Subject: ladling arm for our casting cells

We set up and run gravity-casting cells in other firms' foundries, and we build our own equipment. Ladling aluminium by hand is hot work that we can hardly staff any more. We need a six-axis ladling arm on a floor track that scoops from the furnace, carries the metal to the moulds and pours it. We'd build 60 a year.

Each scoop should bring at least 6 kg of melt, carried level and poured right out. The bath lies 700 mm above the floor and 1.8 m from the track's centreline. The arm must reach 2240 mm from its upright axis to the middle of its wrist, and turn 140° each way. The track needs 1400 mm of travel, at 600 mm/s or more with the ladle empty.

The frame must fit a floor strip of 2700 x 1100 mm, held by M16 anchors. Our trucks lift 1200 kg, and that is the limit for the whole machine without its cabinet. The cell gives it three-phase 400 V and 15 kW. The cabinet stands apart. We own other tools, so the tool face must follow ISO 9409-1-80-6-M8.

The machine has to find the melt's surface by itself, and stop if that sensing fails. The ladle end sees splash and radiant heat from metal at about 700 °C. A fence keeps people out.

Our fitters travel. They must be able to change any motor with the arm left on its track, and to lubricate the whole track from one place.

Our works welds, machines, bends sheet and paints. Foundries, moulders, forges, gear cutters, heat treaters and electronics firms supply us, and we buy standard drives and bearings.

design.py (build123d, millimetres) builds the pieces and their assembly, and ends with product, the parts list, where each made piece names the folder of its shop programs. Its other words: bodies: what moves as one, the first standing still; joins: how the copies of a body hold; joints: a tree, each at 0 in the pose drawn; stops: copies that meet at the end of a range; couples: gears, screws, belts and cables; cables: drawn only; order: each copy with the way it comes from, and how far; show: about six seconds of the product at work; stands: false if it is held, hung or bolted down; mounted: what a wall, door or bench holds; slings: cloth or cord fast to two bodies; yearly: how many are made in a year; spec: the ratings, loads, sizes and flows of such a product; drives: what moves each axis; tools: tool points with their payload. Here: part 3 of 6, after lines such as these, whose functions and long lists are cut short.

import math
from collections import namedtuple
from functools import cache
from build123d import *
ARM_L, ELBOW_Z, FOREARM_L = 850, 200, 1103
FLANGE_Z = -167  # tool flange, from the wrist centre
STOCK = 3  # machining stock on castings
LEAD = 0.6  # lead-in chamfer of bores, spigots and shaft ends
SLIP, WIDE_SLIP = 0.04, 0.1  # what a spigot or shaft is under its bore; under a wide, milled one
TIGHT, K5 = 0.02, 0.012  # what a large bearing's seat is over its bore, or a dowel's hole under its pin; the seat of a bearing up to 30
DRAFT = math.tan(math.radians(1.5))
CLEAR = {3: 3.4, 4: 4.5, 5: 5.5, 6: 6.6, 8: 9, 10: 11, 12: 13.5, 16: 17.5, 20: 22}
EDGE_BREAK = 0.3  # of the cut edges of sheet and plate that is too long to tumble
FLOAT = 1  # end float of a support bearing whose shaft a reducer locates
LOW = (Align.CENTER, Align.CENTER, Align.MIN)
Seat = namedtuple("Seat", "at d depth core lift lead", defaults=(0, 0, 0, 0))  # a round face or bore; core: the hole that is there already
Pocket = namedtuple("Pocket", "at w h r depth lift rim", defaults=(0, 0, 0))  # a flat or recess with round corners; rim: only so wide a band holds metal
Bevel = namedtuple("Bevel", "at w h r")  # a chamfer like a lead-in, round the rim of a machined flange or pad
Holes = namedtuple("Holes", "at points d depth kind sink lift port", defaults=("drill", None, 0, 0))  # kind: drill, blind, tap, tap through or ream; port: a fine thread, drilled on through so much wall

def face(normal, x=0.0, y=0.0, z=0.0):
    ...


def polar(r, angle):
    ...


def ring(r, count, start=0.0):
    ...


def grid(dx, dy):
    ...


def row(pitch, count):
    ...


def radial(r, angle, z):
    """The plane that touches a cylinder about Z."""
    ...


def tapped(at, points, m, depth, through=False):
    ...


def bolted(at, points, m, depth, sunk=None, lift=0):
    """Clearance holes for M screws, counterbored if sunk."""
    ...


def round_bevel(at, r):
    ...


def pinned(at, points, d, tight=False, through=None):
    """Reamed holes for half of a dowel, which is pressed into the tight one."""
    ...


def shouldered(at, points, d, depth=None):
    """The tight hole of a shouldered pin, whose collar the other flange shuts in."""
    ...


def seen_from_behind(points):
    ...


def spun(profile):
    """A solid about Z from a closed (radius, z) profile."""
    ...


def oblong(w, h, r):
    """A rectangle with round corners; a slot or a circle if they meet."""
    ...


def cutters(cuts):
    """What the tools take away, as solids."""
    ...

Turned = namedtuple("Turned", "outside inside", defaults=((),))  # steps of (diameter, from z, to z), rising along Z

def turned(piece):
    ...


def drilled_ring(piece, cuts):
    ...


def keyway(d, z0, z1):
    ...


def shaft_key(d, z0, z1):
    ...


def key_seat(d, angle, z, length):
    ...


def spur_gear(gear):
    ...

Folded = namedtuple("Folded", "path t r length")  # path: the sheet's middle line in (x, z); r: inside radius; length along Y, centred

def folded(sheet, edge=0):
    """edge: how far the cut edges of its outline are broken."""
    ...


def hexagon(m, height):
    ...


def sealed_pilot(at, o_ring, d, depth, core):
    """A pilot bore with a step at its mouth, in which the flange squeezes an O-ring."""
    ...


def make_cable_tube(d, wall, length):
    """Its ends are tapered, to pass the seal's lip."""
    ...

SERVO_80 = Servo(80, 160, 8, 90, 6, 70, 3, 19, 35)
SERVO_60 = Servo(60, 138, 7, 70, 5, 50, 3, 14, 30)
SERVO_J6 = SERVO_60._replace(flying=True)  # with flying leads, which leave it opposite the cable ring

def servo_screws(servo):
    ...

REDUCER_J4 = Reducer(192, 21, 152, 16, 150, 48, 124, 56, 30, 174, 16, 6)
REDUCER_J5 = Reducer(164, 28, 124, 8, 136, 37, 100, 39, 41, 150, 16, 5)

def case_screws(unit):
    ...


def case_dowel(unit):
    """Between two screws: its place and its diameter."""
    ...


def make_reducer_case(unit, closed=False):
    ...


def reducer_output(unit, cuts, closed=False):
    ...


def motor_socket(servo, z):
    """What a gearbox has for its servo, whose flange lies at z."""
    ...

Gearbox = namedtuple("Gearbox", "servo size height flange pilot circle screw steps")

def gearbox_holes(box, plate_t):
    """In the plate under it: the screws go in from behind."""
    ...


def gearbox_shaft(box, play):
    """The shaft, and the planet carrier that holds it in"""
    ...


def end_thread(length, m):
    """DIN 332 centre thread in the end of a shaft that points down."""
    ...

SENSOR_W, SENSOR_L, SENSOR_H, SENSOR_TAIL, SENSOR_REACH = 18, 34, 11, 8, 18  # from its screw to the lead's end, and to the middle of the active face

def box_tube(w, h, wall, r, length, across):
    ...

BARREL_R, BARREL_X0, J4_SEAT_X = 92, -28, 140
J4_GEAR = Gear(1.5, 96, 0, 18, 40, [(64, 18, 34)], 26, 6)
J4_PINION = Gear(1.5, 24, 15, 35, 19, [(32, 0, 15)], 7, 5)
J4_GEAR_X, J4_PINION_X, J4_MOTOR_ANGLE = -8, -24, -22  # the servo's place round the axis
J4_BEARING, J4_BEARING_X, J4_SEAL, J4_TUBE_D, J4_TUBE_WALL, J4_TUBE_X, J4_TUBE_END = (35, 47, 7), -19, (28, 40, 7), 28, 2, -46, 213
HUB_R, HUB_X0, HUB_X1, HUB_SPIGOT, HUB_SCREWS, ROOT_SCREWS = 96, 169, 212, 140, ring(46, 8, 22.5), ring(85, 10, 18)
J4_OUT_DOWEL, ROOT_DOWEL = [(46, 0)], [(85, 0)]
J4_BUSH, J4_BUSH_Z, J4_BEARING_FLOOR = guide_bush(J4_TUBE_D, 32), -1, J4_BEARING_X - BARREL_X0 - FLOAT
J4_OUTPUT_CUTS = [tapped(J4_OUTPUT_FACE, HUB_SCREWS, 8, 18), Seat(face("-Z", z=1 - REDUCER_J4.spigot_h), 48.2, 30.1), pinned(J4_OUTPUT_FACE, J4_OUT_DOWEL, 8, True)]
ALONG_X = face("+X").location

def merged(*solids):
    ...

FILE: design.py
def make_j4_cable_tube():
    return make_cable_tube(J4_TUBE_D, J4_TUBE_WALL, J4_TUBE_END - J4_TUBE_X)


def make_j4_guide_bush():
    return turned(J4_BUSH)


def make_j4_reducer_output():
    return reducer_output(REDUCER_J4, J4_OUTPUT_CUTS)


def make_j4_reducer_input():
    """Hollow; z = 0 is the centre gear's rear face."""
    tail, shoulder, end = J4_BEARING_X - J4_GEAR_X, J4_GEAR.hubs[-1][2], J4_SEAT_X + 15 - J4_GEAR_X
    with BuildPart() as shaft:
        add(turned(Turned([(J4_BEARING[0] + TIGHT, tail, tail + J4_BEARING[2]), (J4_GEAR.bore - SLIP, tail + J4_BEARING[2], shoulder), (48, shoulder, end)], [(REDUCER_J4.bore, tail, end)])))
        add(shaft_key(J4_GEAR.bore, 2, shoulder - 2) - Solid.make_cylinder(18, shoulder))
    return shaft.part


def make_j4_centre_gear():
    return spur_gear(J4_GEAR)


def make_j4_pinion():
    return spur_gear(J4_PINION)


# ================================================================ forearm
ROOT_X1, TUBE_R, TUBE_BORE_R, NOSE_R, NOSE_X0, NOSE_X1, NOSE_SPIGOT, NOSE_SCREWS = 264, 52, 44, 72, 764, 778, 96, ring(63, 10)
CONDUIT_BOSS_X, CONDUIT_BOSS_Z = (380, 682), 68
NOSE_DOWEL = [polar(63, 90)]

FOREARM_REAR, FOREARM_FRONT = face("-X", HUB_X1), face("+X", NOSE_X1)
ROOT_HOLES = bolted(FOREARM_REAR, ROOT_SCREWS, 8, ROOT_X1 + 3 - HUB_X1)
NOSE_HOLES = bolted(FOREARM_FRONT, NOSE_SCREWS, 6, NOSE_X1 - NOSE_X0)
NOSE_DOWEL_HOLE = shouldered(FOREARM_FRONT, NOSE_DOWEL, 6, NOSE_HOLES.depth)
Spigot = namedtuple("Spigot", "at d h outer lift")  # a flange faced round a spigot that stands h over it


def spigot_cutter(spigot):
    r, top = (spigot.d - WIDE_SLIP) / 2, spigot.h + spigot.lift
    return spigot.at.location * spun([(r, 0), (spigot.outer / 2, 0), (spigot.outer / 2, top), (0, top), (0, spigot.h), (r - LEAD, spigot.h), (r, spigot.h - LEAD)])


BackFace = namedtuple("BackFace", "at inner outer depth width")  # the far side of a flange, depth below the plane


def back_face_cutter(cut):
    return cut.at.location * spun([(cut.inner / 2, -cut.depth), (cut.outer / 2 + 2, -cut.depth), (cut.outer / 2 + 2, -cut.depth - cut.width), (cut.inner / 2, -cut.depth - cut.width)])


NOSE_BACK, ROOT_BACK = BackFace(FOREARM_FRONT, 115, 2 * NOSE_R, NOSE_X1 - NOSE_X0, 4), BackFace(FOREARM_REAR, 155, 2 * HUB_R, ROOT_X1 - HUB_X1, 4)
NOSE, NOSE_BEVEL = Spigot(FOREARM_FRONT, NOSE_SPIGOT, 4, 2 * NOSE_R + 8, 5), round_bevel(FOREARM_FRONT, NOSE_R)
NOSE_GRIP = Seat(FOREARM_FRONT.offset(NOSE.h), 86, 16, 80, lead=LEAD)  # for the bush that grips the wrist's leads: J4 twists them from here back to the elbow's P-clip
FOREARM_CUTS = [Seat(FOREARM_REAR, 2 * HUB_R + 8, 0, 110, 5), Seat(FOREARM_REAR, HUB_SPIGOT, 5, 118, lead=LEAD), ROOT_HOLES, NOSE_HOLES,
                pinned(FOREARM_REAR, ROOT_DOWEL, 8, through=ROOT_HOLES.depth), NOSE_DOWEL_HOLE, NOSE_GRIP, round_bevel(FOREARM_REAR, HUB_R), NOSE_BEVEL,
                *(Seat(face("+Z", x, z=CONDUIT_BOSS_Z), 28, 0, 0, 2) for x in CONDUIT_BOSS_X), tapped(face("+Z", z=CONDUIT_BOSS_Z), [(x, 0) for x in CONDUIT_BOSS_X], 6, 12)]


@cache
def forearm_outside():
    rear, front = HUB_X1 - 5, NOSE_X1 + NOSE.h + 4
    with BuildPart() as forearm:
        with BuildSketch(Plane.XY):
            with BuildLine():
                Polyline((NOSE_X0 - 14, TUBE_R), (ROOT_X1 + 52, TUBE_R))
                Spline((ROOT_X1 + 52, TUBE_R), (ROOT_X1 + 21, 57), (ROOT_X1 + 3.6, 72), tangents=((-1, 0), (-0.35, 1)))
                Polyline((ROOT_X1 + 3.6, 72), (ROOT_X1 + 1.5, HUB_R - 3.5), (ROOT_X1 - 2, HUB_R), (rear, HUB_R), (rear, 0), (front, 0), (front, NOSE_SPIGOT / 2 + STOCK), (NOSE_X1 + 4, NOSE_SPIGOT / 2 + 2 * STOCK),
                         (NOSE_X1 + 2, NOSE_R), (NOSE_X0 + 1, NOSE_R), (NOSE_X0 - 1.7, NOSE_R - 2.7), (NOSE_X0 - 3.2, 56))
                Spline((NOSE_X0 - 3.2, 56), (NOSE_X0 - 14, TUBE_R), tangents=((-1, -1), (-1, 0)))
            make_face()
        revolve(axis=Axis.X)
        with BuildSketch(Plane.XZ):  # draft of the two ends
            Polygon(*((x + way * (0.1 + abs(z) * DRAFT), z) for x, way in ((rear, 1), (front, -1)) for z in (100 * way, 0, -100 * way)), align=None)
        extrude(amount=100, both=True, mode=Mode.INTERSECT)
        with Locations([(x, 0, TUBE_R - 6) for x in CONDUIT_BOSS_X]):
            Cone(13, 10, CONDUIT_BOSS_Z + 2 - TUBE_R + 6, align=LOW)
    return forearm.part


def forearm_room(past=10):
    return ALONG_X * spun([(0, HUB_X1 - past), (62, HUB_X1 - past), (62, ROOT_X1 - 16), (48, ROOT_X1 + 12), (TUBE_BORE_R, ROOT_X1 + 44), (TUBE_BORE_R, NOSE_X0 - 20), (40, NOSE_X0), (40, NOSE_X1 + past), (0, NOSE_X1 + past)])


@cache
def forearm_casting():
    return forearm_outside() - forearm_room()


def make_forearm():
    with BuildPart() as forearm:
        add(forearm_casting())
        add([spigot_cutter(NOSE), back_face_cutter(NOSE_BACK), back_face_cutter(ROOT_BACK), *cutters(FOREARM_CUTS)], mode=Mode.SUBTRACT)
    return forearm.part


# ================================================================ fork and J5
NECK_R, CROSS_X, CROSS_R, CHEEK_END_R = 76, 905, 81, 82
NEAR_Y0, NEAR_Y1, FAR_Y0, FAR_Y1, FLOOR_Y, RECESS_R = -84, -68, 98, 122, 110, 68  # the cheeks: the near one bears, the far one drives
NEAR_COVER_H, FAR_COVER_H, COVER_WALL, COVER_RIM, COVER_SCREW_R = 18, 33, 4, 8, 75
SPAN, MIDDLE_X = FOREARM_L - CROSS_X, (FOREARM_L + CROSS_X) / 2
COVER_SCREWS = [(x, s * COVER_SCREW_R) for x in row(SPAN, 2) + [0] for s in (-1, 1)] + [(s * (SPAN / 2 + x), y) for s in (-1, 1) for x, y in (polar(COVER_SCREW_R, a) for a in (-30, 30))]
J5_SEAT_Y, J5_BEARING, J5_BEARING_Y = 58, (60, 78, 10), -83
J5_OUT_Y = J5_SEAT_Y + REDUCER_J5.out_h
J5_OUT_SCREWS, J5_FLANGE_SCREWS, J5_FLANGE_BORE, RING_SCREWS, PULLEY_SCREWS = ring(38, 12, 15), ring(60.5, 12), 108, ring(25, 4, 45), ring(10, 4, 45)
J5_OUT_DOWEL, J5_FLANGE_DOWEL = [(44, 0)], [polar(60.5, 15)]
INPUT_BEARING, INPUT_BEARING_Y, J5_SEAL, J5_SEAL_Y, J5_PILOT, J5_PILOT_RING = (30, 47, 9), (86, 103), (28, 40, 7), 113, 56, (56, 1.5)  # they carry and seal the belt pulley's hub
J6_PLUG_X, J6_PLUG_W, J6_PLUG_L, J6_PLUG_H = 1005, 13, 22, 11  # the J6 servo's two plugs lie under the cable cover; each passes the J4 tube beside the other leads
J6_PLUG_PITCH, J6_SOCKET_W = 14, 28
BELT_PITCH, BELT_W, BELT_TEETH, BELT_Y, PULLEY_TEETH, BELT_CENTRES = 5, 15, 105, 132, (24, 30), 194.94  # HTD 5M
J5_MOTOR_X = FOREARM_L - BELT_CENTRES
MOTOR_PLATE_W, MOTOR_PLATE_H, MOTOR_PLATE_T, MOTOR_PLATE_SLOTS = 96, 120, 8, grid(32, 102)
TENSION_X, TENSION_W, TENSION_L, TENSION_T = 64, 12, 34, 12

FORK_REAR, FORK_FAR, FORK_NEAR, FORK_FLOOR = face("-X", NOSE_X1), face("+Y", MIDDLE_X, FAR_Y1), face("-Y", MIDDLE_X, NEAR_Y0), face("+Y", J5_MOTOR_X, FLOOR_Y)
TENSION_SCREWS = bolted(face("+Z", z=TENSION_T), [(0, y) for y in row(22, 2)], 5, TENSION_T)
TENSION_THREAD = tapped(face("+X", TENSION_W / 2, z=TENSION_T / 2 - 0.5), [(0, 0)], 5, TENSION_W, True)
J6_SOCKET_SCREWS = bolted(face("+Z", z=3), [(J6_PLUG_L / 2, y) for y in row(J6_SOCKET_W + 8, 2)], 3, 3)
FORK_CUTS = [Seat(FORK_REAR, 2 * NECK_R + 8, 0, 76, STOCK), Seat(FORK_REAR, NOSE_SPIGOT, 5, 84, lead=LEAD), tapped(FORK_REAR, NOSE_SCREWS, 6, 14), pinned(FORK_REAR, seen_from_behind(NOSE_DOWEL), 6),
             Pocket(FORK_FAR, SPAN + 2 * CHEEK_END_R + 8, 2 * CHEEK_END_R + 8, CHEEK_END_R + 4, 0, STOCK, 26), Pocket(FORK_FAR.offset(FLOOR_Y - FAR_Y1 + STOCK), SPAN + 2 * RECESS_R, 2 * RECESS_R, RECESS_R, STOCK, FAR_Y1 - FLOOR_Y - STOCK),
             Seat(face("+Y", FOREARM_L, FLOOR_Y), J5_FLANGE_BORE, FLOOR_Y - FAR_Y0 + 0.5, J5_FLANGE_BORE - 2 * STOCK, lead=LEAD), tapped(face("+Y", FOREARM_L, FLOOR_Y), J5_FLANGE_SCREWS, 5, FLOOR_Y - FAR_Y0, True),
             tapped(FORK_FLOOR, MOTOR_PLATE_SLOTS, 6, 14, True), tapped(FORK_FLOOR, [(TENSION_X, y) for _, y in TENSION_SCREWS.points], 5, 14, True), tapped(FORK_FAR, COVER_SCREWS, 4, 10),
             pinned(face("+Y", FOREARM_L, FLOOR_Y), J5_FLANGE_DOWEL, 5, through=FLOOR_Y - FAR_Y0), tapped(face("-Y", J6_PLUG_X, NEAR_Y0), J6_SOCKET_SCREWS.points, 3, 9),
             Pocket(FORK_NEAR, SPAN + 2 * CHEEK_END_R + 8, 2 * CHEEK_END_R + 8, CHEEK_END_R + 4, 0, STOCK), Seat(face("-Y", FOREARM_L, NEAR_Y0), J5_BEARING[1], J5_BEARING_Y + J5_BEARING[2] + FLOAT - NEAR_Y0, 70, lead=LEAD),
             tapped(FORK_NEAR, COVER_SCREWS, 4, 10), round_bevel(FORK_REAR, NECK_R), *(Bevel(cheek, SPAN + 2 * CHEEK_END_R, 2 * CHEEK_END_R, CHEEK_END_R) for cheek in (FORK_NEAR, FORK_FAR))]
J5_FLANGE_FOOT, J5_FLANGE_FACE, J5_FLANGE_TOP = INPUT_BEARING_Y[0] - FLOOR_Y, J5_OUT_Y - FLOOR_Y, J5_SEAL_Y + J5_SEAL[2] - FLOOR_Y
J5_SHOULDER = INPUT_BEARING_Y[1] + INPUT_BEARING[2] - FLOOR_Y
J5_FLANGE = Turned([(J5_PILOT - SLIP, J5_FLANGE_FOOT, J5_FLANGE_FACE), (J5_FLANGE_BORE - WIDE_SLIP, J5_FLANGE_FACE, 0), (134, 0, 6), (J5_PILOT, 6, J5_FLANGE_TOP)],
                   [(INPUT_BEARING[1], J5_FLANGE_FOOT, J5_SHOULDER), (J5_SEAL[1], J5_SHOULDER, J5_FLANGE_TOP)])
J5_FLANGE_CUTS = [bolted(face("+Z", z=6), J5_OUT_SCREWS, 6, 6 - J5_FLANGE_FACE, 7), bolted(face("+Z", z=6), J5_FLANGE_SCREWS, 5, 6),
                  shouldered(face("-Z", z=J5_FLANGE_FACE), seen_from_behind(J5_OUT_DOWEL), 5, 6 - J5_FLANGE_FACE), shouldered(face("-Z"), seen_from_behind(J5_FLANGE_DOWEL), 5, 6)]
J5_OUTPUT_FACE = face("+Z", z=REDUCER_J5.out_h)
J5_OUTPUT_CUTS = [tapped(J5_OUTPUT_FACE, J5_OUT_SCREWS, 6, 15), pinned(J5_OUTPUT_FACE, J5_OUT_DOWEL, 5), *sealed_pilot(J5_OUTPUT_FACE, J5_PILOT_RING, J5_PILOT, J5_OUT_Y - INPUT_BEARING_Y[0] + 0.5, REDUCER_J5.bore)]
WAVE_TOP, PULLEY_PILOT = INPUT_BEARING_Y[0] - J5_SEAT_Y, 12
WAVE_CUTS = [Seat(face("+Z", z=WAVE_TOP), PULLEY_PILOT, 5, lead=LEAD), tapped(face("+Z", z=WAVE_TOP), PULLEY_SCREWS, 4, 12)]
INPUT_HUB_L, INPUT_SPAN = BELT_Y - 10 - INPUT_BEARING_Y[0], INPUT_BEARING_Y[1] - INPUT_BEARING_Y[0]
INPUT_SEATS = [(INPUT_BEARING[0] + K5, z, z + INPUT_BEARING[2]) for z in (0, INPUT_SPAN)]
INPUT_LAND = (J5_SEAL[0], INPUT_SEATS[1][2], INPUT_HUB_L)
INPUT_HUB = Turned([(PULLEY_PILOT - SLIP, -4, 0), INPUT_SEATS[0], (34, INPUT_SEATS[0][2], INPUT_SPAN), INPUT_SEATS[1], INPUT_LAND, (PULLEY_PILOT - SLIP, INPUT_HUB_L, INPUT_HUB_L + 6)])
INPUT_HUB_CUTS = [bolted(face("+Z", z=INPUT_HUB_L), PULLEY_SCREWS, 4, INPUT_HUB_L)]
PULLEY_HOLES = bolted(face("+Z", z=10), PULLEY_SCREWS, 4, 20)
PULLEY_SET_SCREW = tapped(radial(16, 90, -14), [(0, 0)], 5, 7.5, True)
CABLE_RING = Turned([(J5_BEARING[0] + TIGHT, -21, 0), (68, 0, 4)], [(40, -21, 4)])
RING_FLOAT = 0.5  # in the wrist body: the ring finds its place in its bearing before it is screwed tight
RING_HOLES = bolted(face("+Z", z=4), RING_SCREWS, 4, 25, 4)
MOTOR_PLATE_TOP = face("+Z", z=MOTOR_PLATE_T)
MOTOR_PLATE_CUTS = [Seat(MOTOR_PLATE_TOP, SERVO_80.pilot, MOTOR_PLATE_T + 0.5), tapped(MOTOR_PLATE_TOP, servo_screws(SERVO_80), 6, MOTOR_PLATE_T, True),
                    *(Pocket(face("+Z", x, y, MOTOR_PLATE_T), 11, 6.6, 3.3, MOTOR_PLATE_T + 0.5) for x, y in MOTOR_PLATE_SLOTS)]
COVER_HOLES = bolted(face("+Z", z=COVER_RIM + 4), COVER_SCREWS, 4, COVER_RIM + 5, 6, 8)
COVER_CUTS = [Pocket(face("-Z"), SPAN + 2 * CHEEK_END_R + 8, 2 * CHEEK_END_R + 8, CHEEK_END_R + 4, 0, 2, 26), COVER_HOLES]


def stadium(at, r):
    return at.location * oblong(SPAN + 2 * r, 2 * r, r)


@cache
def fork_outside():
    with BuildPart() as fork:
        add(ALONG_X * spun([(0, NOSE_X1 - STOCK), (NECK_R, NOSE_X1 - STOCK), (NECK_R, 812), (NECK_R - 4, 818), (NECK_R - 9, 850), (NECK_R - 9, CROSS_X), (0, CROSS_X)]))
        add(face("+Y", CROSS_X, NEAR_Y1 - 1).location * Solid.make_cylinder(CROSS_R, FAR_Y0 - NEAR_Y1 + 2))
        with BuildSketch(Plane.XY.offset(-56)):  # the web that ties the cheeks
            with Locations((CROSS_X, NEAR_Y1 - 1)):
                Rectangle(117, FAR_Y0 - NEAR_Y1 + 2, align=(Align.MIN, Align.MIN))
            with Locations((995, NEAR_Y1)):
                RectangleRounded(100, FAR_Y0 - NEAR_Y1, 26, align=(Align.MIN, Align.MIN), mode=Mode.SUBTRACT)
        extrude(amount=112)
        for y0, y1 in ((NEAR_Y1, NEAR_Y0 - STOCK), (FAR_Y0, FAR_Y1 + STOCK)):
            with BuildPart() as cheek:
                extrude(stadium(face("+Y", MIDDLE_X, y0), CHEEK_END_R), amount=y1 - y0, dir=(0, 1, 0))
                fillet(cheek.edges().filter_by(lambda e: abs(e.center().Y - y0) < 0.1), 1.5)
        extrude(stadium(FORK_FAR.offset(STOCK), RECESS_R - STOCK), amount=FLOOR_Y - FAR_Y1, dir=(0, 1, 0), mode=Mode.SUBTRACT)
    return fork.part


@cache
def fork_rooms():
    """The J5 servo's room with the way to it, and the two bores at the wrist"""
    near, far = NEAR_Y0 - STOCK - 1, FLOOR_Y + STOCK + 1
    with BuildPart() as room:
        add(face("+Y", CROSS_X).location * spun([(0, near), (60, near), (60, NEAR_Y1), (CROSS_R - 9, NEAR_Y1 + 10), (CROSS_R - 9, FLOOR_Y - 20), (CROSS_R - 15, FLOOR_Y - 14), (0, FLOOR_Y - 14)]))
        add(ALONG_X * spun([(0, NOSE_X1 - STOCK - 1), (NOSE_SPIGOT / 2 - STOCK, NOSE_X1 - STOCK - 1), (NOSE_SPIGOT / 2 - STOCK, 798), (56, 812), (56, CROSS_X), (0, CROSS_X)]))
        with BuildSketch(face("+Y", CROSS_X, FLOOR_Y - 16)):
            RectangleRounded(104, 88, 8)
        extrude(amount=far - FLOOR_Y + 16)
    return [room.part, face("+Y", FOREARM_L, near).location * Solid.make_cylinder(36, NEAR_Y1 + 1 - near), face("+Y", FOREARM_L, FAR_Y0 - 1).location * Solid.make_cylinder(J5_FLANGE_BORE / 2 - STOCK, far - FAR_Y0 + 1)]


@cache
def fork_casting():
    return fork_outside() - fork_rooms()


def make_fork():
    with BuildPart() as fork:
        add(fork_casting())
        add(cutters(FORK_CUTS), mode=Mode.SUBTRACT)
    return fork.part


def cover_outside(height, flat_r):
    """A rim, a slope and a flat crown."""
    rim = CHEEK_END_R - 0.3
    with BuildPart() as cover:
        loft([stadium(Plane.XY.offset(z), r) for z, r in ((-2, CHEEK_END_R + 0.1), (COVER_RIM, rim), (height, flat_r))], ruled=True)
        fillet(cover.edges().group_by(Axis.Z)[-1], 6)
        fillet(cover.edges().filter_by(lambda e: abs(e.center().Z - COVER_RIM) < 0.01), 4)
    return cover.part


def cover_room(height, flat_r):
    inner = RECESS_R - 1
    with BuildPart() as room:
        loft([stadium(Plane.XY.offset(z), r) for z, r in ((-2, inner + 0.4), (COVER_RIM + 2, inner), (height - COVER_WALL, min(flat_r - 3, inner - 2)))], ruled=True)
        fillet(room.edges().group_by(Axis.Z)[-1], 3)
    return room.part


def cover_casting(*size):
    return cover_outside(*size) - cover_room(*size)


NEAR_COVER, FAR_COVER = (NEAR_COVER_H, 71), (FAR_COVER_H, 59)


def wrist_cover(size):
    with BuildPart() as cover:
        add(cover_casting(*size))
        add(cutters(COVER_CUTS), mode=Mode.SUBTRACT)
    return cover.part


def make_cable_cover():
    return wrist_cover(NEAR_COVER)


def make_belt_cover():
    return wrist_cover(FAR_COVER)


def make_j5_output_flange():
    return drilled_ring(J5_FLANGE, J5_FLANGE_CUTS)


def make_j5_cable_ring():
    return drilled_ring(CABLE_RING, [RING_HOLES])


def make_j5_input_hub():
    return drilled_ring(INPUT_HUB, INPUT_HUB_CUTS)


def make_j5_reducer_case():
    return make_reducer_case(REDUCER_J5, True)


def make_j5_reducer_output():
    return reducer_output(REDUCER_J5, J5_OUTPUT_CUTS, True)


def make_j5_wave_generator():
    return drilled_ring(Turned([(REDUCER_J5.bore - 1, 1 - REDUCER_J5.spigot_h, WAVE_TOP)]), WAVE_CUTS)


def make_j5_motor_plate():
    with BuildPart() as plate:
        with BuildSketch():
            RectangleRounded(MOTOR_PLATE_W, MOTOR_PLATE_H, 32)
        extrude(amount=MOTOR_PLATE_T)
        add(cutters(MOTOR_PLATE_CUTS), mode=Mode.SUBTRACT)
    return plate.part


def make_tension_block():
    with BuildPart() as block:
        Box(TENSION_W, TENSION_L, TENSION_T, align=LOW)
        add(cutters([TENSION_SCREWS, TENSION_THREAD]), mode=Mode.SUBTRACT)
    return block.part


def plug_tongue(key, play):
    """The corner that is cut off keys it: 1 for power, -1 for encoder and brake."""
    w, h = J6_PLUG_W / 2 - 1.5 + play, J6_PLUG_H / 2 - 2 + play
    return face("+X", z=J6_PLUG_H / 2).location * Solid.extrude(Face(Wire.make_polygon([(key * x, y) for x, y in ((-w, -h), (w, -h), (w, h - 2), (w - 2, h), (-w, h))])), (0, 0, 10 + play))


def make_j6_socket():
    """Its two mouths lie on x = 0, and the servo's leads leave it along +X."""
    with BuildPart() as socket:
        Box(J6_PLUG_L, J6_SOCKET_W, J6_PLUG_H, align=(Align.MIN, Align.CENTER, Align.MIN))
        with BuildSketch():
            with Locations((J6_PLUG_L / 2, 0)):
                SlotCenterToCenter(J6_SOCKET_W + 8, 8, rotation=90)
        extrude(amount=3)
        add([*(Pos(0, -key * J6_PLUG_PITCH / 2) * plug_tongue(key, 0.05) for key in (1, -1)), *cutters([J6_SOCKET_SCREWS])], mode=Mode.SUBTRACT)
    return socket.part


def make_j6_plug(key):
    with BuildPart() as plug_:
        Box(J6_PLUG_L, J6_PLUG_W, J6_PLUG_H, align=(Align.MAX, Align.CENTER, Align.MIN))
        add(plug_tongue(key, 0))
    return plug_.part


def pulley_body(teeth, bore):
    """HTD 5M, flanged, for a belt of 15; a groove lies on +X."""
    r = teeth * BELT_PITCH / (2 * math.pi) - 0.572
    with BuildPart() as pulley:
        with BuildSketch(Plane.XY.offset(-8.5)):
            Circle(r)
            with PolarLocations(r, teeth):
                SlotOverall(4.5, 3.4, mode=Mode.SUBTRACT)
        extrude(amount=17)
        with Locations((0, 0, -9.25), (0, 0, 9.25)):
            Cylinder(r + 2.5, 1.5)
        Cylinder(bore / 2, 20, mode=Mode.SUBTRACT)
    return pulley.part


def make_motor_pulley():
    with BuildPart() as pulley:
        add(pulley_body(PULLEY_TEETH[0], SERVO_80.shaft))
        add(spun([(SERVO_80.shaft / 2, -18), (16, -18), (16, -10), (SERVO_80.shaft / 2, -10)]))
        add([keyway(SERVO_80.shaft, -18, 10), *cutters([PULLEY_SET_SCREW])], mode=Mode.SUBTRACT)
    return pulley.part


def make_wrist_pulley():
    with BuildPart() as pulley:
        add(pulley_body(PULLEY_TEETH[1], PULLEY_PILOT))
        add(cutters([PULLEY_HOLES]), mode=Mode.SUBTRACT)
    return pulley.part


BELT_R = [n * BELT_PITCH / (2 * math.pi) for n in PULLEY_TEETH]
BELT_SLANT = math.asin((BELT_R[0] - BELT_R[1]) / BELT_CENTRES)
BELT_RUN = BELT_CENTRES * math.cos(BELT_SLANT)
PULLEY_TURN = [90 - math.degrees(BELT_SLANT), 90 - math.degrees(BELT_SLANT + (-BELT_RUN % BELT_PITCH) / BELT_R[1])]  # where a groove lies under a tooth


def on_belt(s, h):
    """The point s along the belt, from where it leaves the motor's pulley, and h outside its cords."""
    (r1, r2), a = BELT_R, BELT_SLANT
    s %= BELT_TEETH * BELT_PITCH
    wrap = r2 * (math.pi - 2 * a)
    if s < BELT_RUN:
        return (r1 + h) * math.sin(a) + s * math.cos(a), (r1 + h) * math.cos(a) - s * math.sin(a)
    if s < BELT_RUN + wrap:
        t = math.pi / 2 - a - (s - BELT_RUN) / r2
        return BELT_CENTRES + (r2 + h) * math.cos(t), (r2 + h) * math.sin(t)
    s -= BELT_RUN + wrap
    if s < BELT_RUN:
        return BELT_CENTRES + (r2 + h) * math.sin(a) - s * math.cos(a), -(r2 + h) * math.cos(a) - s * math.sin(a)
    t = a - math.pi / 2 - (s - BELT_RUN) / r1
    return (r1 + h) * math.cos(t), (r1 + h) * math.sin(t)


def make_timing_belt():
    tooth, back, wrap = [(-1.6, -0.53), (-1.3, -1.7), (-0.5, -2.45), (0.5, -2.45), (1.3, -1.7), (1.6, -0.53)], 1.17, BELT_R[1] * (math.pi - 2 * BELT_SLANT)
    marks = [on_belt(s, back) for s in (0, BELT_RUN, BELT_RUN + wrap, 2 * BELT_RUN + wrap)]
    with BuildPart() as belt:
        with BuildSketch(Plane.XY.offset(-BELT_W / 2)):
            with BuildLine():
                Line(marks[0], marks[1])
                ThreePointArc(marks[1], (BELT_CENTRES + BELT_R[1] + back, 0), marks[2])
                Line(marks[2], marks[3])
                ThreePointArc(marks[3], (-BELT_R[0] - back, 0), marks[0])
            make_face()
            add(Face(Wire.make_polygon([on_belt(k * BELT_PITCH + u, h) for k in range(BELT_TEETH) for u, h in tooth][::-1])), mode=Mode.SUBTRACT)
        extrude(amount=BELT_W)
    return belt.part


# ================================================================ wrist body and J6
WRIST_R, WRIST_TOP, J6_SEAT_Z, J5_BOSS_R, RING_BOSS_R, RING_BOSS_Y = 66, 78, -131, 82, 52, -66
WRIST_ROOM_R = 47
J6_FLANGE, J6_FLANGE_T, J6_SPIGOT, J6_MOTOR_H, J6_OUT, J6_SCREWS = 136, 11, 108, 40, 100, ring(62.5, 16, 11.25)
TOOL_SCREWS, TOOL_DOWEL, TOOL_DOWEL_L, TOOL_PILOT = ring(40, 6, 15), polar(40, 45), 16, 50  # ISO 9409-1-80-6-M8
J6_CASE_DOWEL = [(62.5, 0)]

J5_SEAT, RING_FACE, J6_SEAT = face("+Y", y=J5_SEAT_Y), face("-Y", y=RING_BOSS_Y), face("-Z", z=J6_SEAT_Z)
WRIST_MARK = face("+Y", y=WRIST_R + 4, z=J6_SEAT_Z + 18)
WRIST_CUTS = [Seat(J5_SEAT, 2 * J5_BOSS_R + 8, 0, 110, STOCK), Seat(J5_SEAT, REDUCER_J5.spigot, REDUCER_J5.spigot_h + 1, 76, lead=LEAD), tapped(J5_SEAT, case_screws(REDUCER_J5), 5, 14),
              Seat(RING_FACE, 2 * RING_BOSS_R + 8, 0, 30, STOCK), Seat(RING_FACE, J5_BEARING[0] + RING_FLOAT, 4, 38, lead=LEAD), tapped(RING_FACE.offset(-4), RING_SCREWS, 4, 12.5),
              Seat(J6_SEAT, J6_FLANGE + 8, 0, 86, STOCK), Seat(J6_SEAT, J6_SPIGOT, 7, 2 * WRIST_ROOM_R, lead=LEAD), tapped(J6_SEAT, J6_SCREWS, 4, 11),
              pinned(J5_SEAT, *case_dowel(REDUCER_J5)), pinned(J6_SEAT, J6_CASE_DOWEL, 4), Pocket(Plane(WRIST_MARK.location * Pos(0, 6)), 5, 22, 2.5, 1.5, 1), round_bevel(J6_SEAT, J6_FLANGE / 2)]
J6_HOLES = bolted(face("-Z", z=-J6_FLANGE_T), J6_SCREWS, 4, J6_FLANGE_T)
J6_DOWEL_HOLE = pinned(face("+Z"), J6_CASE_DOWEL, 4, True, J6_FLANGE_T)
J6_CASE_CUTS = [J6_HOLES, J6_DOWEL_HOLE, *motor_socket(SERVO_J6, J6_MOTOR_H)]
J6_FACE = face("-Z", z=FLANGE_Z - J6_SEAT_Z)
J6_OUTPUT_CUTS = [tapped(J6_FACE, TOOL_SCREWS, 8, 15), Holes(J6_FACE, [TOOL_DOWEL], 8, TOOL_DOWEL_L / 2, "ream"), Seat(J6_FACE, TOOL_PILOT, 6, lead=LEAD)]


@cache
def wrist_body_outside():
    foot = J6_SEAT_Z - STOCK
    with BuildPart() as body:
        add(spun([(0, foot), (J6_FLANGE / 2, foot), (J6_FLANGE / 2, J6_SEAT_Z + 14), (WRIST_R - 1, J6_SEAT_Z + 18), (WRIST_R - 1, WRIST_TOP), (0, WRIST_TOP)]))
        fillet(body.edges().group_by(Axis.Z)[-1], 12)
        add(J5_SEAT.location * spun([(0, STOCK), (J5_BOSS_R - STOCK - 1, STOCK), (J5_BOSS_R, -1), (J5_BOSS_R, -22), (J5_BOSS_R - 4, -30), (WRIST_R - 8, -52), (0, -52)]))
        add(RING_FACE.location * spun([(0, STOCK), (RING_BOSS_R - 3, STOCK), (RING_BOSS_R, -2), (RING_BOSS_R + 6, -46), (0, -46)]))
        with BuildSketch(WRIST_MARK):  # pad for the zero mark
            RectangleRounded(14, 24, 3)
        extrude(amount=-8, taper=-10)
        with BuildSketch(J5_SEAT.offset(STOCK)):  # room for the J5 reducer
            Circle(J5_BOSS_R + 4)
        extrude(amount=20, mode=Mode.SUBTRACT)
    return body.part


@cache
def wrist_body_room():
    foot = J6_SEAT_Z - STOCK - 1
    return merged(spun([(0, foot), (WRIST_ROOM_R, foot), (WRIST_ROOM_R, WRIST_TOP - 14), (WRIST_ROOM_R - 5, WRIST_TOP - 9), (0, WRIST_TOP - 9)]),
                  J5_SEAT.location * spun([(0, STOCK + 1), (REDUCER_J5.spigot / 2 - STOCK, STOCK + 1), (REDUCER_J5.spigot / 2 - STOCK, -6), (40, -6), (40, -50), (0, -50)]),
                  RING_FACE.offset(-50).location * Solid.make_cylinder(20, 51 + STOCK))


@cache
def wrist_body_casting():
    return wrist_body_outside() - wrist_body_room()


def make_wrist_body():
    with BuildPart() as body:
        add(wrist_body_casting())
        add(cutters(WRIST_CUTS), mode=Mode.SUBTRACT)
    return body.part


def j6_core(play):
    return [(40 + play, -J6_FLANGE_T - 0.3), (40 + play, -8 - play), (48 + play, -8 - play), (48 + play, play - 2), (40 + play, play - 2), (40 + play, 3.6 + play), (0, 3.6 + play)]


def make_j6_reducer_case():
    r, spigot = J6_FLANGE / 2, (J6_SPIGOT - SLIP) / 2
    with BuildPart() as case:
        add(spun([(0, -J6_FLANGE_T), (r - 1, -J6_FLANGE_T), (r, 1 - J6_FLANGE_T), (r, -0.5), (r - 0.5, 0), (spigot, 0), (spigot, 6 - LEAD), (spigot - LEAD, 6), (45, 6), (45, J6_MOTOR_H), (0, J6_MOTOR_H)]))
        add([spun([(0, -J6_FLANGE_T - 0.3), *j6_core(0.1)]), *cutters(J6_CASE_CUTS)], mode=Mode.SUBTRACT)
    return case.part


def make_j6_reducer_output():
    r, z = J6_OUT / 2, FLANGE_Z - J6_SEAT_Z
    with BuildPart() as output:
        add(spun([(0, z), (r - 1, z), (r, z + 1), (r, -J6_FLANGE_T - 0.3), *j6_core(0)]))
        add(cutters(J6_OUTPUT_CUTS), mode=Mode.SUBTRACT)
    return output.part


# ================================================================ ladle tool
ADAPTER_D, ADAPTER_Z, COLUMN_Z, ADAPTER_PILOT, COLUMN_SCREWS, COLUMN_DOWEL = 112, -197, -209, 40, ring(50, 4), [polar(50, 45)]  # the heads stand 5 off the tube, clear of its 3.5 fillet weld
COLUMN_W, COLUMN_D, COLUMN_WALL, COLUMN_R, CAP_R, CAP_H, CAP_BORE, CAP_SCREWS = 80, 60, 5, 8, 46, 8.5, 60, grid(54, 54)
COLUMN_SKIM = 0.5  # both broad sides are milled flat and parallel, square to the bores, so that mount and caps stand in line
SHOE_T, SHOE_W, SHOE_ARC = 2, 54, 120  # a rolled sheet, welded all round, shuts the column's foot against the melt's heat and splash
CHAIN_08B, CHAIN_LINKS, SPROCKET_TEETH, SPROCKET_HUB, SPROCKET_Y1 = 12.7, 100, 13, 37, 21.7  # ISO 606 08B-1
SPROCKET_R, CHAIN_CENTRES = CHAIN_08B / 2 / math.sin(math.pi / SPROCKET_TEETH), CHAIN_08B * (CHAIN_LINKS - SPROCKET_TEETH) / 2
DRIVE_Z = -317
PIVOT_Z, SIDE_Y, SIDE_WALL, FOOT_R = DRIVE_Z - CHAIN_CENTRES, COLUMN_D / 2 - COLUMN_SKIM, COLUMN_WALL - COLUMN_SKIM, CAP_R - SHOE_T
BUCKLE_FROM, BUCKLE_PITCHES = 22, 7  # the turnbuckle that closes and tightens the chain lies behind the hatch, and never reaches a sprocket
SHAFT_D, JOURNAL_D, SPROCKET_Y0 = 20, 25, -3.6  # the ladle's shaft is shut in by its journal, the sprocket and the open cap
OPEN_BUSH, BLIND_BUSH = (SHAFT_D, 26, 16), (JOURNAL_D, 30, 25)  # bore, outside, length: hubs shut each bush in, should heat loosen it
HATCH_W, HATCH_L, HATCH_T, HATCH_Z, HATCH_SCREWS, WINDOW_W, WINDOW_L = 74, 275, 2, -596, grid(58, 256), 56, 230
MOUNT_W, MOUNT_T, MOUNT_Z0, MOUNT_SCREWS, MOUNT_DOWELS = 100, 12, -370, grid(54, 92), [(0, y) for y in row(92, 2)]  # the round dowel takes the chain's pull
HOUSING_W, HOUSING_T, HOUSING_Z0, HOUSING_Z1, HOUSING_Y, TAB_Z = 115, 1.5, -375, -243, -292, -393
HOUSING_GLAND, HOUSING_GROMMET = (-69, -271), (-56, -262)  # (y, z)
CAM_D, CAM_Y0, CAM_Y1, CAM_SHAFT_Y, CAM_R = 100, 46, 56, 48.5, 41
CAM_FLAG, FLAG_D, FLAG_L, FLAG_GAP = polar(CAM_R, 90), 12, 10, 1  # the flag lies over one sensor's active face when the ladle hangs, over the other's when it has poured
CAM_SENSOR_R, FLAG_Y = CAM_R + SENSOR_REACH, SIDE_Y + SENSOR_H + FLAG_GAP
LADLE_GEARBOX = Gearbox(SERVO_60, 80, 104, 8, 60, 92, 6, ((SHAFT_D - SLIP, SIDE_Y + MOUNT_T + CAM_SHAFT_Y),))
EAR_Y0, EAR_Y1, EAR_R, LADLE_HUB_Y = 99, 111, 22, SIDE_Y + CAP_H + 1

CROSS_BOLT_Y, CROSS_BOLT_FLATS, CROSS_BOLT_HOLE = 84, 38, 8.4  # the key turns the ladle, and a bolt across hub and shaft keeps it on
# The ladle hangs at 0, scoops over its far rim at 60, carries level at 90, and pours over the spout, which lies on the pivot's line, up to 180.
BOWL_Y, BOWL_Z, BOWL_WALL, MOUTH_X = 142, -172, 6, -20  # the bowl's axis, from the pivot: it swings up beside the column
BOWL_ROWS = [(-42, 102, 182, 42), (-7, 101, 162, 42), (22, 100, 133, 48), (52, 99, 112, 58), (84, 97, 100, 72), (114, 93, 93, 80), (143, 83, 83, 75), (165, 66, 66, 60), (179, 44, 44, 40), (186, 18, 18, 16)]  # x, radius, height and radius of the spout
# The probes are drawn parked. For work the two outer ones, between which the melt closes the circuit, are slid 50 down, and the middle one, for overtravel, 25.
PROBE_X, PROBE_Y, PROBE_Z0, PROBE_Z1, PROBE_D, TIP_D, TIP_L, TERMINAL_L = 64, row(18, 3), -918, -460, 8, 12, 65, 12
PROBE_BLOCK_T, PROBE_BLOCK_W, PROBE_BLOCK_L, PROBE_BLOCK_Z, PROBE_PLATE_T = 35, 54, 60, -688, 5
PROBE_AXIS = PROBE_X - COLUMN_W / 2 - PROBE_PLATE_T  # in the block
PROBE_BARREL_D, PROBE_BARREL_L, SPACER_D = 12, 26, 7  # each probe is clamped in a barrel of its own steel, and the block's screws bear on spacers, so that the PTFE only insulates

ADAPTER = Turned([(ADAPTER_PILOT - SLIP, ADAPTER_Z - 4, ADAPTER_Z), (ADAPTER_D, ADAPTER_Z, FLANGE_Z), (TOOL_PILOT - SLIP, FLANGE_Z, FLANGE_Z + 5)], [(28, ADAPTER_Z - 4, FLANGE_Z + 5)])
ADAPTER_HOLES = bolted(face("-Z", z=ADAPTER_Z), TOOL_SCREWS, 8, FLANGE_Z - ADAPTER_Z, 12)
TOOL_DOWEL_HOLE = shouldered(face("+Z", z=FLANGE_Z), seen_from_behind([TOOL_DOWEL]), 8, TOOL_DOWEL_L / 2)
ADAPTER_CUTS = [ADAPTER_HOLES, tapped(face("-Z", z=ADAPTER_Z), COLUMN_SCREWS, 6, 16), TOOL_DOWEL_HOLE, shouldered(face("-Z", z=ADAPTER_Z), COLUMN_DOWEL, 6)]
COLUMN_FLANGE = Turned([(ADAPTER_D, COLUMN_Z, ADAPTER_Z)], [(ADAPTER_PILOT, COLUMN_Z, ADAPTER_Z)])
COLUMN_FLANGE_HOLES = bolted(face("-Z", z=COLUMN_Z), COLUMN_SCREWS, 6, ADAPTER_Z - COLUMN_Z)
COLUMN_FLANGE_CUTS = [COLUMN_FLANGE_HOLES, pinned(face("+Z", z=ADAPTER_Z), seen_from_behind(COLUMN_DOWEL), 6)]
CAP_OUT = SIDE_Y + CAP_H
CAP_STEPS = [(CAP_BORE - WIDE_SLIP, SIDE_Y - SIDE_WALL, SIDE_Y), (2 * CAP_R, SIDE_Y, CAP_OUT)]  # the spigot takes the chain's pull
OPEN_BUSH_Y, BLIND_BUSH_Y = CAP_OUT - OPEN_BUSH[2], SIDE_Y - BLIND_BUSH[2]
OPEN_CAP = Turned([(36, OPEN_BUSH_Y, SIDE_Y - SIDE_WALL), *CAP_STEPS], [(OPEN_BUSH[1], OPEN_BUSH_Y, CAP_OUT)])
BLIND_CAP = Turned([(38, BLIND_BUSH_Y, SIDE_Y - SIDE_WALL), *CAP_STEPS], [(BLIND_BUSH[1], BLIND_BUSH_Y, SIDE_Y)])
CAP_HOLES = bolted(face("+Z", z=CAP_OUT), CAP_SCREWS, 5, CAP_H)
SENSOR_NOTCHES = [Pocket(face("+Z", y=y, z=CAP_OUT), SENSOR_W + 2, SENSOR_L + 2, 4, CAP_H + 0.5) for y in row(2 * (CAM_SENSOR_R + SENSOR_TAIL) - SENSOR_L, 2)]
HATCH_HOLES = bolted(face("+Z", z=HATCH_T), HATCH_SCREWS, 4, HATCH_T)
MOUNT_TOP, MOUNT_Z1 = face("+Z", z=MOUNT_T), HOUSING_Z1 - HOUSING_T
MOUNT_HOLES = bolted(MOUNT_TOP, MOUNT_SCREWS, 5, MOUNT_T, 7)
HOUSING_SCREW_X = row(90, 2)
MOUNT_DOWEL_HOLE, MOUNT_PIN_HOLE = pinned(face("-Z"), MOUNT_DOWELS[:1], 6, True, MOUNT_T), shouldered(face("-Z"), MOUNT_DOWELS[1:], 6, MOUNT_T)
MOUNT_CUTS = [Seat(MOUNT_TOP, LADLE_GEARBOX.pilot, MOUNT_T + 0.5, lead=LEAD), MOUNT_HOLES, MOUNT_DOWEL_HOLE, MOUNT_PIN_HOLE, gearbox_holes(LADLE_GEARBOX, MOUNT_T),
              tapped(face("+Y", y=MOUNT_Z1 - DRIVE_Z, z=MOUNT_T / 2), [(x, 0) for x in HOUSING_SCREW_X], 4, 10)]
HOUSING_L = -HOUSING_Y - HOUSING_T - SIDE_Y
HOUSING_MID = -SIDE_Y - HOUSING_L / 2
HOUSING = Folded([((HOUSING_T - HOUSING_W) / 2, HOUSING_Z0 + HOUSING_T), ((HOUSING_T - HOUSING_W) / 2, HOUSING_Z1 - HOUSING_T / 2), (HOUSING_W / 2, HOUSING_Z1 - HOUSING_T / 2)], HOUSING_T, HOUSING_T, HOUSING_L)
HOUSING_HOLES = bolted(face("+Z", y=-SIDE_Y - MOUNT_T / 2 - HOUSING_MID, z=HOUSING_Z1), [(x, 0) for x in HOUSING_SCREW_X], 4, HOUSING_T)
HOUSING_CUTS = [HOUSING_HOLES, Holes(face("-X", -HOUSING_W / 2, HOUSING_GLAND[0] - HOUSING_MID, HOUSING_GLAND[1]), [(0, 0)], 32.5, HOUSING_T)]
HOUSING_RELIEF = 2  # at the corners that meet the floor's bend
FLOOR = Folded([(HOUSING_Y + HOUSING_T / 2, HOUSING_Z1), (HOUSING_Y + HOUSING_T / 2, HOUSING_Z0 + HOUSING_T / 2), (-SIDE_Y - HOUSING_T / 2, HOUSING_Z0 + HOUSING_T / 2), (-SIDE_Y - HOUSING_T / 2, TAB_Z)], HOUSING_T, HOUSING_T, HOUSING_W)
TAB_HOLES = bolted(face("-X", -SIDE_Y - HOUSING_T, z=TAB_Z + 7), [(y, 0) for y in row(28, 3)], 4, HOUSING_T)
PROBE_BLOCK_TOP = face("+Z", z=PROBE_BLOCK_T)
PROBE_SCREWS, PROBE_BORE = [(9, 20), (-9, -20)], PROBE_D + 0.1
PROBE_BLOCK_CUTS = [Holes(face("+Y", y=PROBE_BLOCK_L / 2, z=PROBE_AXIS), [(y, 0) for y in PROBE_Y], PROBE_BORE, PROBE_BLOCK_L + 1), Holes(PROBE_BLOCK_TOP, PROBE_SCREWS, SPACER_D + 0.1, PROBE_BLOCK_T),
                    Holes(PROBE_BLOCK_TOP, [(y, 0) for y in PROBE_Y], PROBE_BARREL_D + 0.1, PROBE_BARREL_L, "blind")]
PROBE_PLATE_HOLES = bolted(face("+Z", z=PROBE_PLATE_T), PROBE_SCREWS, 4, PROBE_PLATE_T)
PROBE_BARREL = Turned([(PROBE_BARREL_D, PROBE_BLOCK_T - PROBE_BARREL_L, PROBE_BLOCK_T)])
PROBE_BARREL_CUTS = [Holes(face("+Y", y=PROBE_BARREL_D / 2, z=PROBE_AXIS), [(0, 0)], PROBE_BORE, PROBE_BARREL_D), tapped(PROBE_BLOCK_TOP, [(0, 0)], 5, PROBE_BLOCK_T - PROBE_AXIS - 3, True)]
column_side = lambda way, z: face(way, y=SIDE_Y if way == "+Y" else -SIDE_Y, z=z)
COLUMN_CUTS = [*(Seat(column_side(way, z), CAP_BORE, SIDE_WALL + 0.5, lead=LEAD) for way in ("+Y", "-Y") for z in (DRIVE_Z, PIVOT_Z)), Pocket(column_side("+Y", HATCH_Z), WINDOW_W, WINDOW_L, 10, SIDE_WALL + 0.5),
               *(tapped(column_side(way, z), points, m, SIDE_WALL, True) for way, z, points, m in (
                   ("+Y", DRIVE_Z, CAP_SCREWS, 5), ("+Y", PIVOT_Z, CAP_SCREWS, 5), ("+Y", HATCH_Z, HATCH_SCREWS, 4), ("+Y", DRIVE_Z, [(0, z) for z in row(2 * CAM_SENSOR_R, 2)], 4),
                   ("-Y", DRIVE_Z, MOUNT_SCREWS, 5), ("-Y", PIVOT_Z, CAP_SCREWS, 5), ("-Y", TAB_Z + 7, TAB_HOLES.points, 4))),
               pinned(column_side("-Y", DRIVE_Z), MOUNT_DOWELS, 6, through=SIDE_WALL), tapped(face("+X", COLUMN_W / 2, z=PROBE_BLOCK_Z), PROBE_SCREWS, 4, COLUMN_WALL, True)]
CAM = Turned([(36, CAP_OUT + 2, CAM_Y0), (CAM_D, CAM_Y0, CAM_Y1)], [(SHAFT_D, CAP_OUT + 2, CAM_SHAFT_Y), (CLEAR[8], CAM_SHAFT_Y, CAM_Y1)])
CAM_CUTS = [Holes(face("-Z", z=CAM_Y0), seen_from_behind([CAM_FLAG]), FLAG_D - 0.03, FLAG_Y + FLAG_L - CAM_Y0, "ream")]
FLAG = Turned([(FLAG_D + TIGHT, 0, FLAG_L)])
CAM_SLOT_R, CAM_SLOT_W, CAM_SLOT_FROM, CAM_SLOT_ARC = 24, 8, -20, 100
CAM_SHAFT_CUTS = [end_thread(LADLE_GEARBOX.steps[0][1], 8)]
LADLE_SHAFT = Turned([(JOURNAL_D - SLIP, 1 - SIDE_Y, SPROCKET_Y0), (SHAFT_D - SLIP, SPROCKET_Y0, EAR_Y1 - 2)])
SPROCKET_KEY, LADLE_KEY = key_seat(SHAFT_D, 0, 9, 22), key_seat(SHAFT_D, -90, 59, 32)
LADLE_SHAFT_CUTS = [SPROCKET_KEY, LADLE_KEY, Holes(radial(SHAFT_D / 2, 0, CROSS_BOLT_Y), [(0, 0)], CROSS_BOLT_HOLE, SHAFT_D)]
SPROCKET_SET_SCREW = tapped(radial(SPROCKET_HUB / 2, 90, 13), [(0, 0)], 6, 9.5, True)
LADLE_HUB_FACE, CROSS_BOLT = face("-Y", y=LADLE_HUB_Y), Holes(face("+X", CROSS_BOLT_FLATS / 2, CROSS_BOLT_Y), [(0, 0)], CROSS_BOLT_HOLE, CROSS_BOLT_FLATS + 1)
LADLE_CUTS = [Seat(LADLE_HUB_FACE, 2 * EAR_R + 6, 0, 0, 2), Holes(LADLE_HUB_FACE, [(0, 0)], SHAFT_D, EAR_Y1 - LADLE_HUB_Y + 1, "ream"), CROSS_BOLT]
TIP = Turned([(TIP_D, 0, TIP_L)], [(PROBE_D + 0.1, TIP_L - 15, TIP_L)])
TIP_CONE_L, TIP_END_D = 30, 7


def make_tool_adapter():
    return drilled_ring(ADAPTER, ADAPTER_CUTS)


def make_column_flange():
    return drilled_ring(COLUMN_FLANGE, COLUMN_FLANGE_CUTS)


def make_column():
    foot = PIVOT_Z - FOOT_R
    with BuildPart() as column:
        add(Pos(0, 0, (COLUMN_Z + foot) / 2) * box_tube(COLUMN_W, COLUMN_D, COLUMN_WALL, COLUMN_R, COLUMN_Z - foot, Plane.XY))
        with Locations((0, 0, foot)):
            Box(COLUMN_W, 2 * SIDE_Y, COLUMN_Z - foot, align=LOW, mode=Mode.INTERSECT)
        with BuildSketch(column_side("-Y", PIVOT_Z)):  # the end follows the caps
            Rectangle(2 * FOOT_R + 2, FOOT_R + 1, align=(Align.CENTER, Align.MAX))
            Circle(FOOT_R, mode=Mode.SUBTRACT)
        extrude(amount=-COLUMN_D, mode=Mode.SUBTRACT)
        add(cutters(COLUMN_CUTS), mode=Mode.SUBTRACT)
    return column.part


def make_column_shoe():
    """It curves round the ladle's pivot, which lies along Y."""
    with BuildPart() as shoe:
        with BuildSketch(Plane.XZ):
            Circle(CAP_R)
            Circle(FOOT_R, mode=Mode.SUBTRACT)
            Polygon((0, 0), *(polar(3 * CAP_R, a - 90) for a in row(SHOE_ARC, 2)), align=None, mode=Mode.INTERSECT)
        extrude(amount=SHOE_W / 2, both=True)
    return shoe.part


def make_open_cap():
    return drilled_ring(OPEN_CAP, [CAP_HOLES])


def make_drive_cap():
    return drilled_ring(OPEN_CAP, [CAP_HOLES, *SENSOR_NOTCHES])


def make_blind_cap():
    return drilled_ring(BLIND_CAP, [CAP_HOLES])


@cache
def make_bush(bore, outside, length):
    """Outside r6, bore E7, which leaves room for heat."""
    with BuildPart() as bush:
        add(turned(Turned([(outside + 0.04, 0, length)], [(bore + 0.06, 0, length)])))
    return bush.part


def make_chain_hatch():
    with BuildPart() as hatch:
        with BuildSketch():
            RectangleRounded(HATCH_W, HATCH_L, 5)
        extrude(amount=HATCH_T)
        add(cutters([HATCH_HOLES]), mode=Mode.SUBTRACT)
    return hatch.part


def make_gearbox_mount():
    with BuildPart() as mount:
        with Locations((0, MOUNT_Z0 - DRIVE_Z, 0)):
            Box(MOUNT_W, MOUNT_Z1 - MOUNT_Z0, MOUNT_T, align=(Align.CENTER, Align.MIN, Align.MIN))
        add(cutters(MOUNT_CUTS), mode=Mode.SUBTRACT)
    return mount.part


def make_motor_housing():
    with BuildPart() as housing:
        add(folded(HOUSING, EDGE_BREAK))
        with BuildSketch(face("+X", y=-HOUSING_L / 2, z=HOUSING_Z0 + HOUSING_T)):
            Polygon((0, 0), (HOUSING_RELIEF, 0), (0, HOUSING_RELIEF), align=None)
        extrude(amount=HOUSING_W, both=True, mode=Mode.SUBTRACT)
        add(cutters(HOUSING_CUTS), mode=Mode.SUBTRACT)
    return housing.part


def make_housing_side():
    rear, low, high = HOUSING_Y + HOUSING_T, HOUSING_Z0 + HOUSING_T, HOUSING_Z1 - HOUSING_T
    with BuildPart() as side:
        with BuildSketch():
            Polygon((rear + HOUSING_RELIEF, low), (-SIDE_Y, low), (-SIDE_Y, high), (rear, high), (rear, low + HOUSING_RELIEF), align=None)
            with Locations(HOUSING_GROMMET):
                Circle(10, mode=Mode.SUBTRACT)
        extrude(amount=HOUSING_T)
    return side.part


def make_housing_floor():
    with BuildPart() as floor:
        add(folded(FLOOR, EDGE_BREAK))
        add(cutters([TAB_HOLES]), mode=Mode.SUBTRACT)
    return floor.part


def make_cam_disc():
    with BuildPart() as cam:
        add(turned(CAM))
        with BuildSketch(Plane.XY.offset(CAM_Y0)):  # the disc is turned by this slot, and its screw clamps it
            SlotArc(CenterArc((0, 0), CAM_SLOT_R, CAM_SLOT_FROM, CAM_SLOT_ARC, mode=Mode.PRIVATE), CAM_SLOT_W)
        extrude(amount=CAM_Y1 - CAM_Y0, mode=Mode.SUBTRACT)
        add(cutters(CAM_CUTS), mode=Mode.SUBTRACT)
    return cam.part


def make_ladle_shaft():
    return drilled_ring(LADLE_SHAFT, LADLE_SHAFT_CUTS)


def make_cam_flag():
    return turned(FLAG)


def make_ladle_gearbox_output():
    key_z = SPROCKET_Y1 - CAM_SHAFT_Y + LADLE_GEARBOX.steps[0][1]
    with BuildPart() as shaft:
        add(gearbox_shaft(LADLE_GEARBOX, 0))
        add(shaft_key(SHAFT_D, -key_z, 25 - key_z))
        add(cutters(CAM_SHAFT_CUTS), mode=Mode.SUBTRACT)
    return shaft.part


@cache
def make_sprocket():
    """A gap between teeth lies on +X."""
    with BuildPart() as sprocket:
        add(spun([(0, SPROCKET_Y0), (23, SPROCKET_Y0), (29, -2), (29, 2), (23, -SPROCKET_Y0), (SPROCKET_HUB / 2, -SPROCKET_Y0), (SPROCKET_HUB / 2, SPROCKET_Y1), (0, SPROCKET_Y1)]))
        with BuildSketch():
            with PolarLocations(SPROCKET_R, SPROCKET_TEETH):
                Circle(4.3)
                Polygon((-1.8, -3.9), (3, -6.1), (3, 6.1), (-1.8, 3.9), align=None)
        extrude(amount=-SPROCKET_Y0, both=True, mode=Mode.SUBTRACT)
        Cylinder(SHAFT_D / 2, 2 * SPROCKET_Y1, mode=Mode.SUBTRACT)
        add([keyway(SHAFT_D, -4, SPROCKET_Y1), *cutters([SPROCKET_SET_SCREW])], mode=Mode.SUBTRACT)
    return sprocket.part


def make_roller_chain():
    """Side plates, rollers and the turnbuckle; the upper sprocket turns about Z, the lower one at x = CHAIN_CENTRES."""
    run, step, pins = CHAIN_CENTRES / CHAIN_08B, 360 / SPROCKET_TEETH, []
    for way, start in ((1, 0), (-1, CHAIN_CENTRES)):
        for k in range(CHAIN_LINKS // 2):
            x, y = polar(SPROCKET_R, 90 - max(k - run, 0) * step)
            pins.append(Vector(start + way * (min(k, run) * CHAIN_08B + x), way * y))
    sides = []
    for way in (1, -1):
        wide = [(p, (pins[(k + 1) % CHAIN_LINKS] - pins[k - 1]).normalized().rotate(Axis.Z, 90 * way)) for k, p in enumerate(pins)]
        sides.append(Wire([Edge.make_three_point_arc((a + p) / 2 + (m + n).normalized() * 4.6, p + n * 5.9, (p + b) / 2 + (n + o).normalized() * 4.6)
                           for (a, m), (p, n), (b, o) in zip(wide[-1:] + wide[:-1], wide, wide[1:] + wide[:1])]))
    with BuildPart() as chain:
        add([Solid.extrude(Pos(0, 0, z) * Face(sides[0], sides[1:]), (0, 0, 3.4)) for z in (-7.275, 3.875)] + [Pos(p.X, p.Y, -3.875) * Solid.make_cylinder(8.51 / 2, 7.75) for p in pins])
        start, span = pins[BUCKLE_FROM], BUCKLE_PITCHES * CHAIN_08B
        with Locations(start + Vector(span / 2, 0)):
            Box(span - CHAIN_08B, 14, 16, mode=Mode.SUBTRACT)
        buckle = face("+X", start.X, start.Y).location
        add([buckle * Pos(-4.5, -3.875, z) * Solid.make_box(9, 7.75, 14) for z in (0, span - 14)])  # anchor bolts
        add(buckle * Solid.make_cylinder(3, span))
        add([buckle * Pos(0, 0, span / 2 + z) * hexagon(6, height) for z, height in ((-23, 5.1), (-18, 36), (17.9, 5.1))])  # the sleeve between its lock nuts
    return chain.part


def bowl_section(x, r, high, spout):
    """A circle drawn out into the spout."""
    points, rise = [], high - spout
    for k in range(20):
        dy, dz = polar(1, 90 + 18 * k)
        reach = max([r] + [rise * t * dz + math.sqrt(d) for t in (j / 20 for j in range(21)) if (d := (r + (spout - r) * t) ** 2 - (rise * t * dy) ** 2) >= 0])
        points.append(Vector(x, BOWL_Y + reach * dy, BOWL_Z + reach * dz))
    return Wire([Edge.make_spline(points, periodic=True, parameters=list(range(21)))])


@cache
def bowl(wall):
    rows = [(x - wall * min(max((x - 103) / 76, 0), 1) - (x < 0) * wall / 3, *(v - wall * min(1, r / 85) for v in (r, high, spout))) for x, r, high, spout in BOWL_ROWS]
    return Solid.make_loft([bowl_section(*r) for r in rows])


@cache
def ladle_casting():
    with BuildPart() as ladle:
        add(bowl(0))
        add(bowl(BOWL_WALL), mode=Mode.SUBTRACT)
        with BuildSketch(face("-Y", y=BOWL_Y)):  # the mouth: square across the bowl, then rising to the lip
            Polygon((MOUTH_X, BOWL_Z - 110), (MOUTH_X, BOWL_Z + 38), (-34, BOWL_Z + 66), (-28, -62), (-6, -14), (-6, 30), (-80, 30), (-80, BOWL_Z - 110), align=None)
        extrude(amount=120, both=True, mode=Mode.SUBTRACT)
        with BuildSketch(face("-Y", y=EAR_Y1)):  # ear
            Polygon((-EAR_R + 1, -4), (-22, -70), (22, -76), (16, -10), align=None)
        extrude(amount=EAR_Y1 - EAR_Y0)
        with BuildSketch(face("-Y", y=EAR_Y1)):  # hub
            Circle(EAR_R)
        extrude(amount=EAR_Y1 - LADLE_HUB_Y + 2)
        with Locations([(x, CROSS_BOLT_Y) for x in row(CROSS_BOLT_FLATS + EAR_R, 2)]):  # flats for the cross bolt
            Box(EAR_R, 26, 2 * EAR_R, mode=Mode.SUBTRACT)
    return ladle.part


def make_ladle():
    with BuildPart() as ladle:
        add(ladle_casting())
        add([face("+Y").location * Rot(0, 0, -90) * keyway(SHAFT_D, LADLE_HUB_Y, EAR_Y1 + 1), *cutters(LADLE_CUTS)], mode=Mode.SUBTRACT)
    return ladle.part


def make_probe_plate():
    with BuildPart() as plate:
        with BuildSketch():
            RectangleRounded(PROBE_BLOCK_W, PROBE_BLOCK_L, 2)
        extrude(amount=PROBE_PLATE_T)
        add(cutters([PROBE_PLATE_HOLES]), mode=Mode.SUBTRACT)
    return plate.part


@cache
def make_probe_barrel():
    return drilled_ring(PROBE_BARREL, PROBE_BARREL_CUTS)


def make_probe_block():
    with BuildPart() as block:
        Box(PROBE_BLOCK_W, PROBE_BLOCK_L, PROBE_BLOCK_T, align=LOW)
        add(cutters(PROBE_BLOCK_CUTS), mode=Mode.SUBTRACT)
    return block.part


@cache
def make_probe_rod():
    with BuildPart() as rod:
        Cylinder(PROBE_D / 2, PROBE_Z1 - PROBE_Z0 - TIP.inside[0][1], align=LOW)
    return rod.part


@cache
def make_probe_tip():
    with BuildPart() as tip:
        add(spun([(0, 0), (TIP_END_D / 2, 0), (TIP_D / 2, TIP_CONE_L), (TIP_D / 2, TIP_L), (0, TIP_L)]))
        add(cutters([Holes(face("+Z", z=TIP_L), [(0, 0)], TIP.inside[0][0], TIP_L - TIP.inside[0][1])]), mode=Mode.SUBTRACT)
    return tip.part


@cache
def make_probe_terminal():
    with BuildPart() as terminal:
        add(spun([(PROBE_D / 2, -10), (PROBE_D / 2 + 1.2, -10), (PROBE_D / 2 + 1.2, 2), (2.4, 5), (2.4, TERMINAL_L), (0, TERMINAL_L), (0, 0), (PROBE_D / 2, 0)]))
    return terminal.part
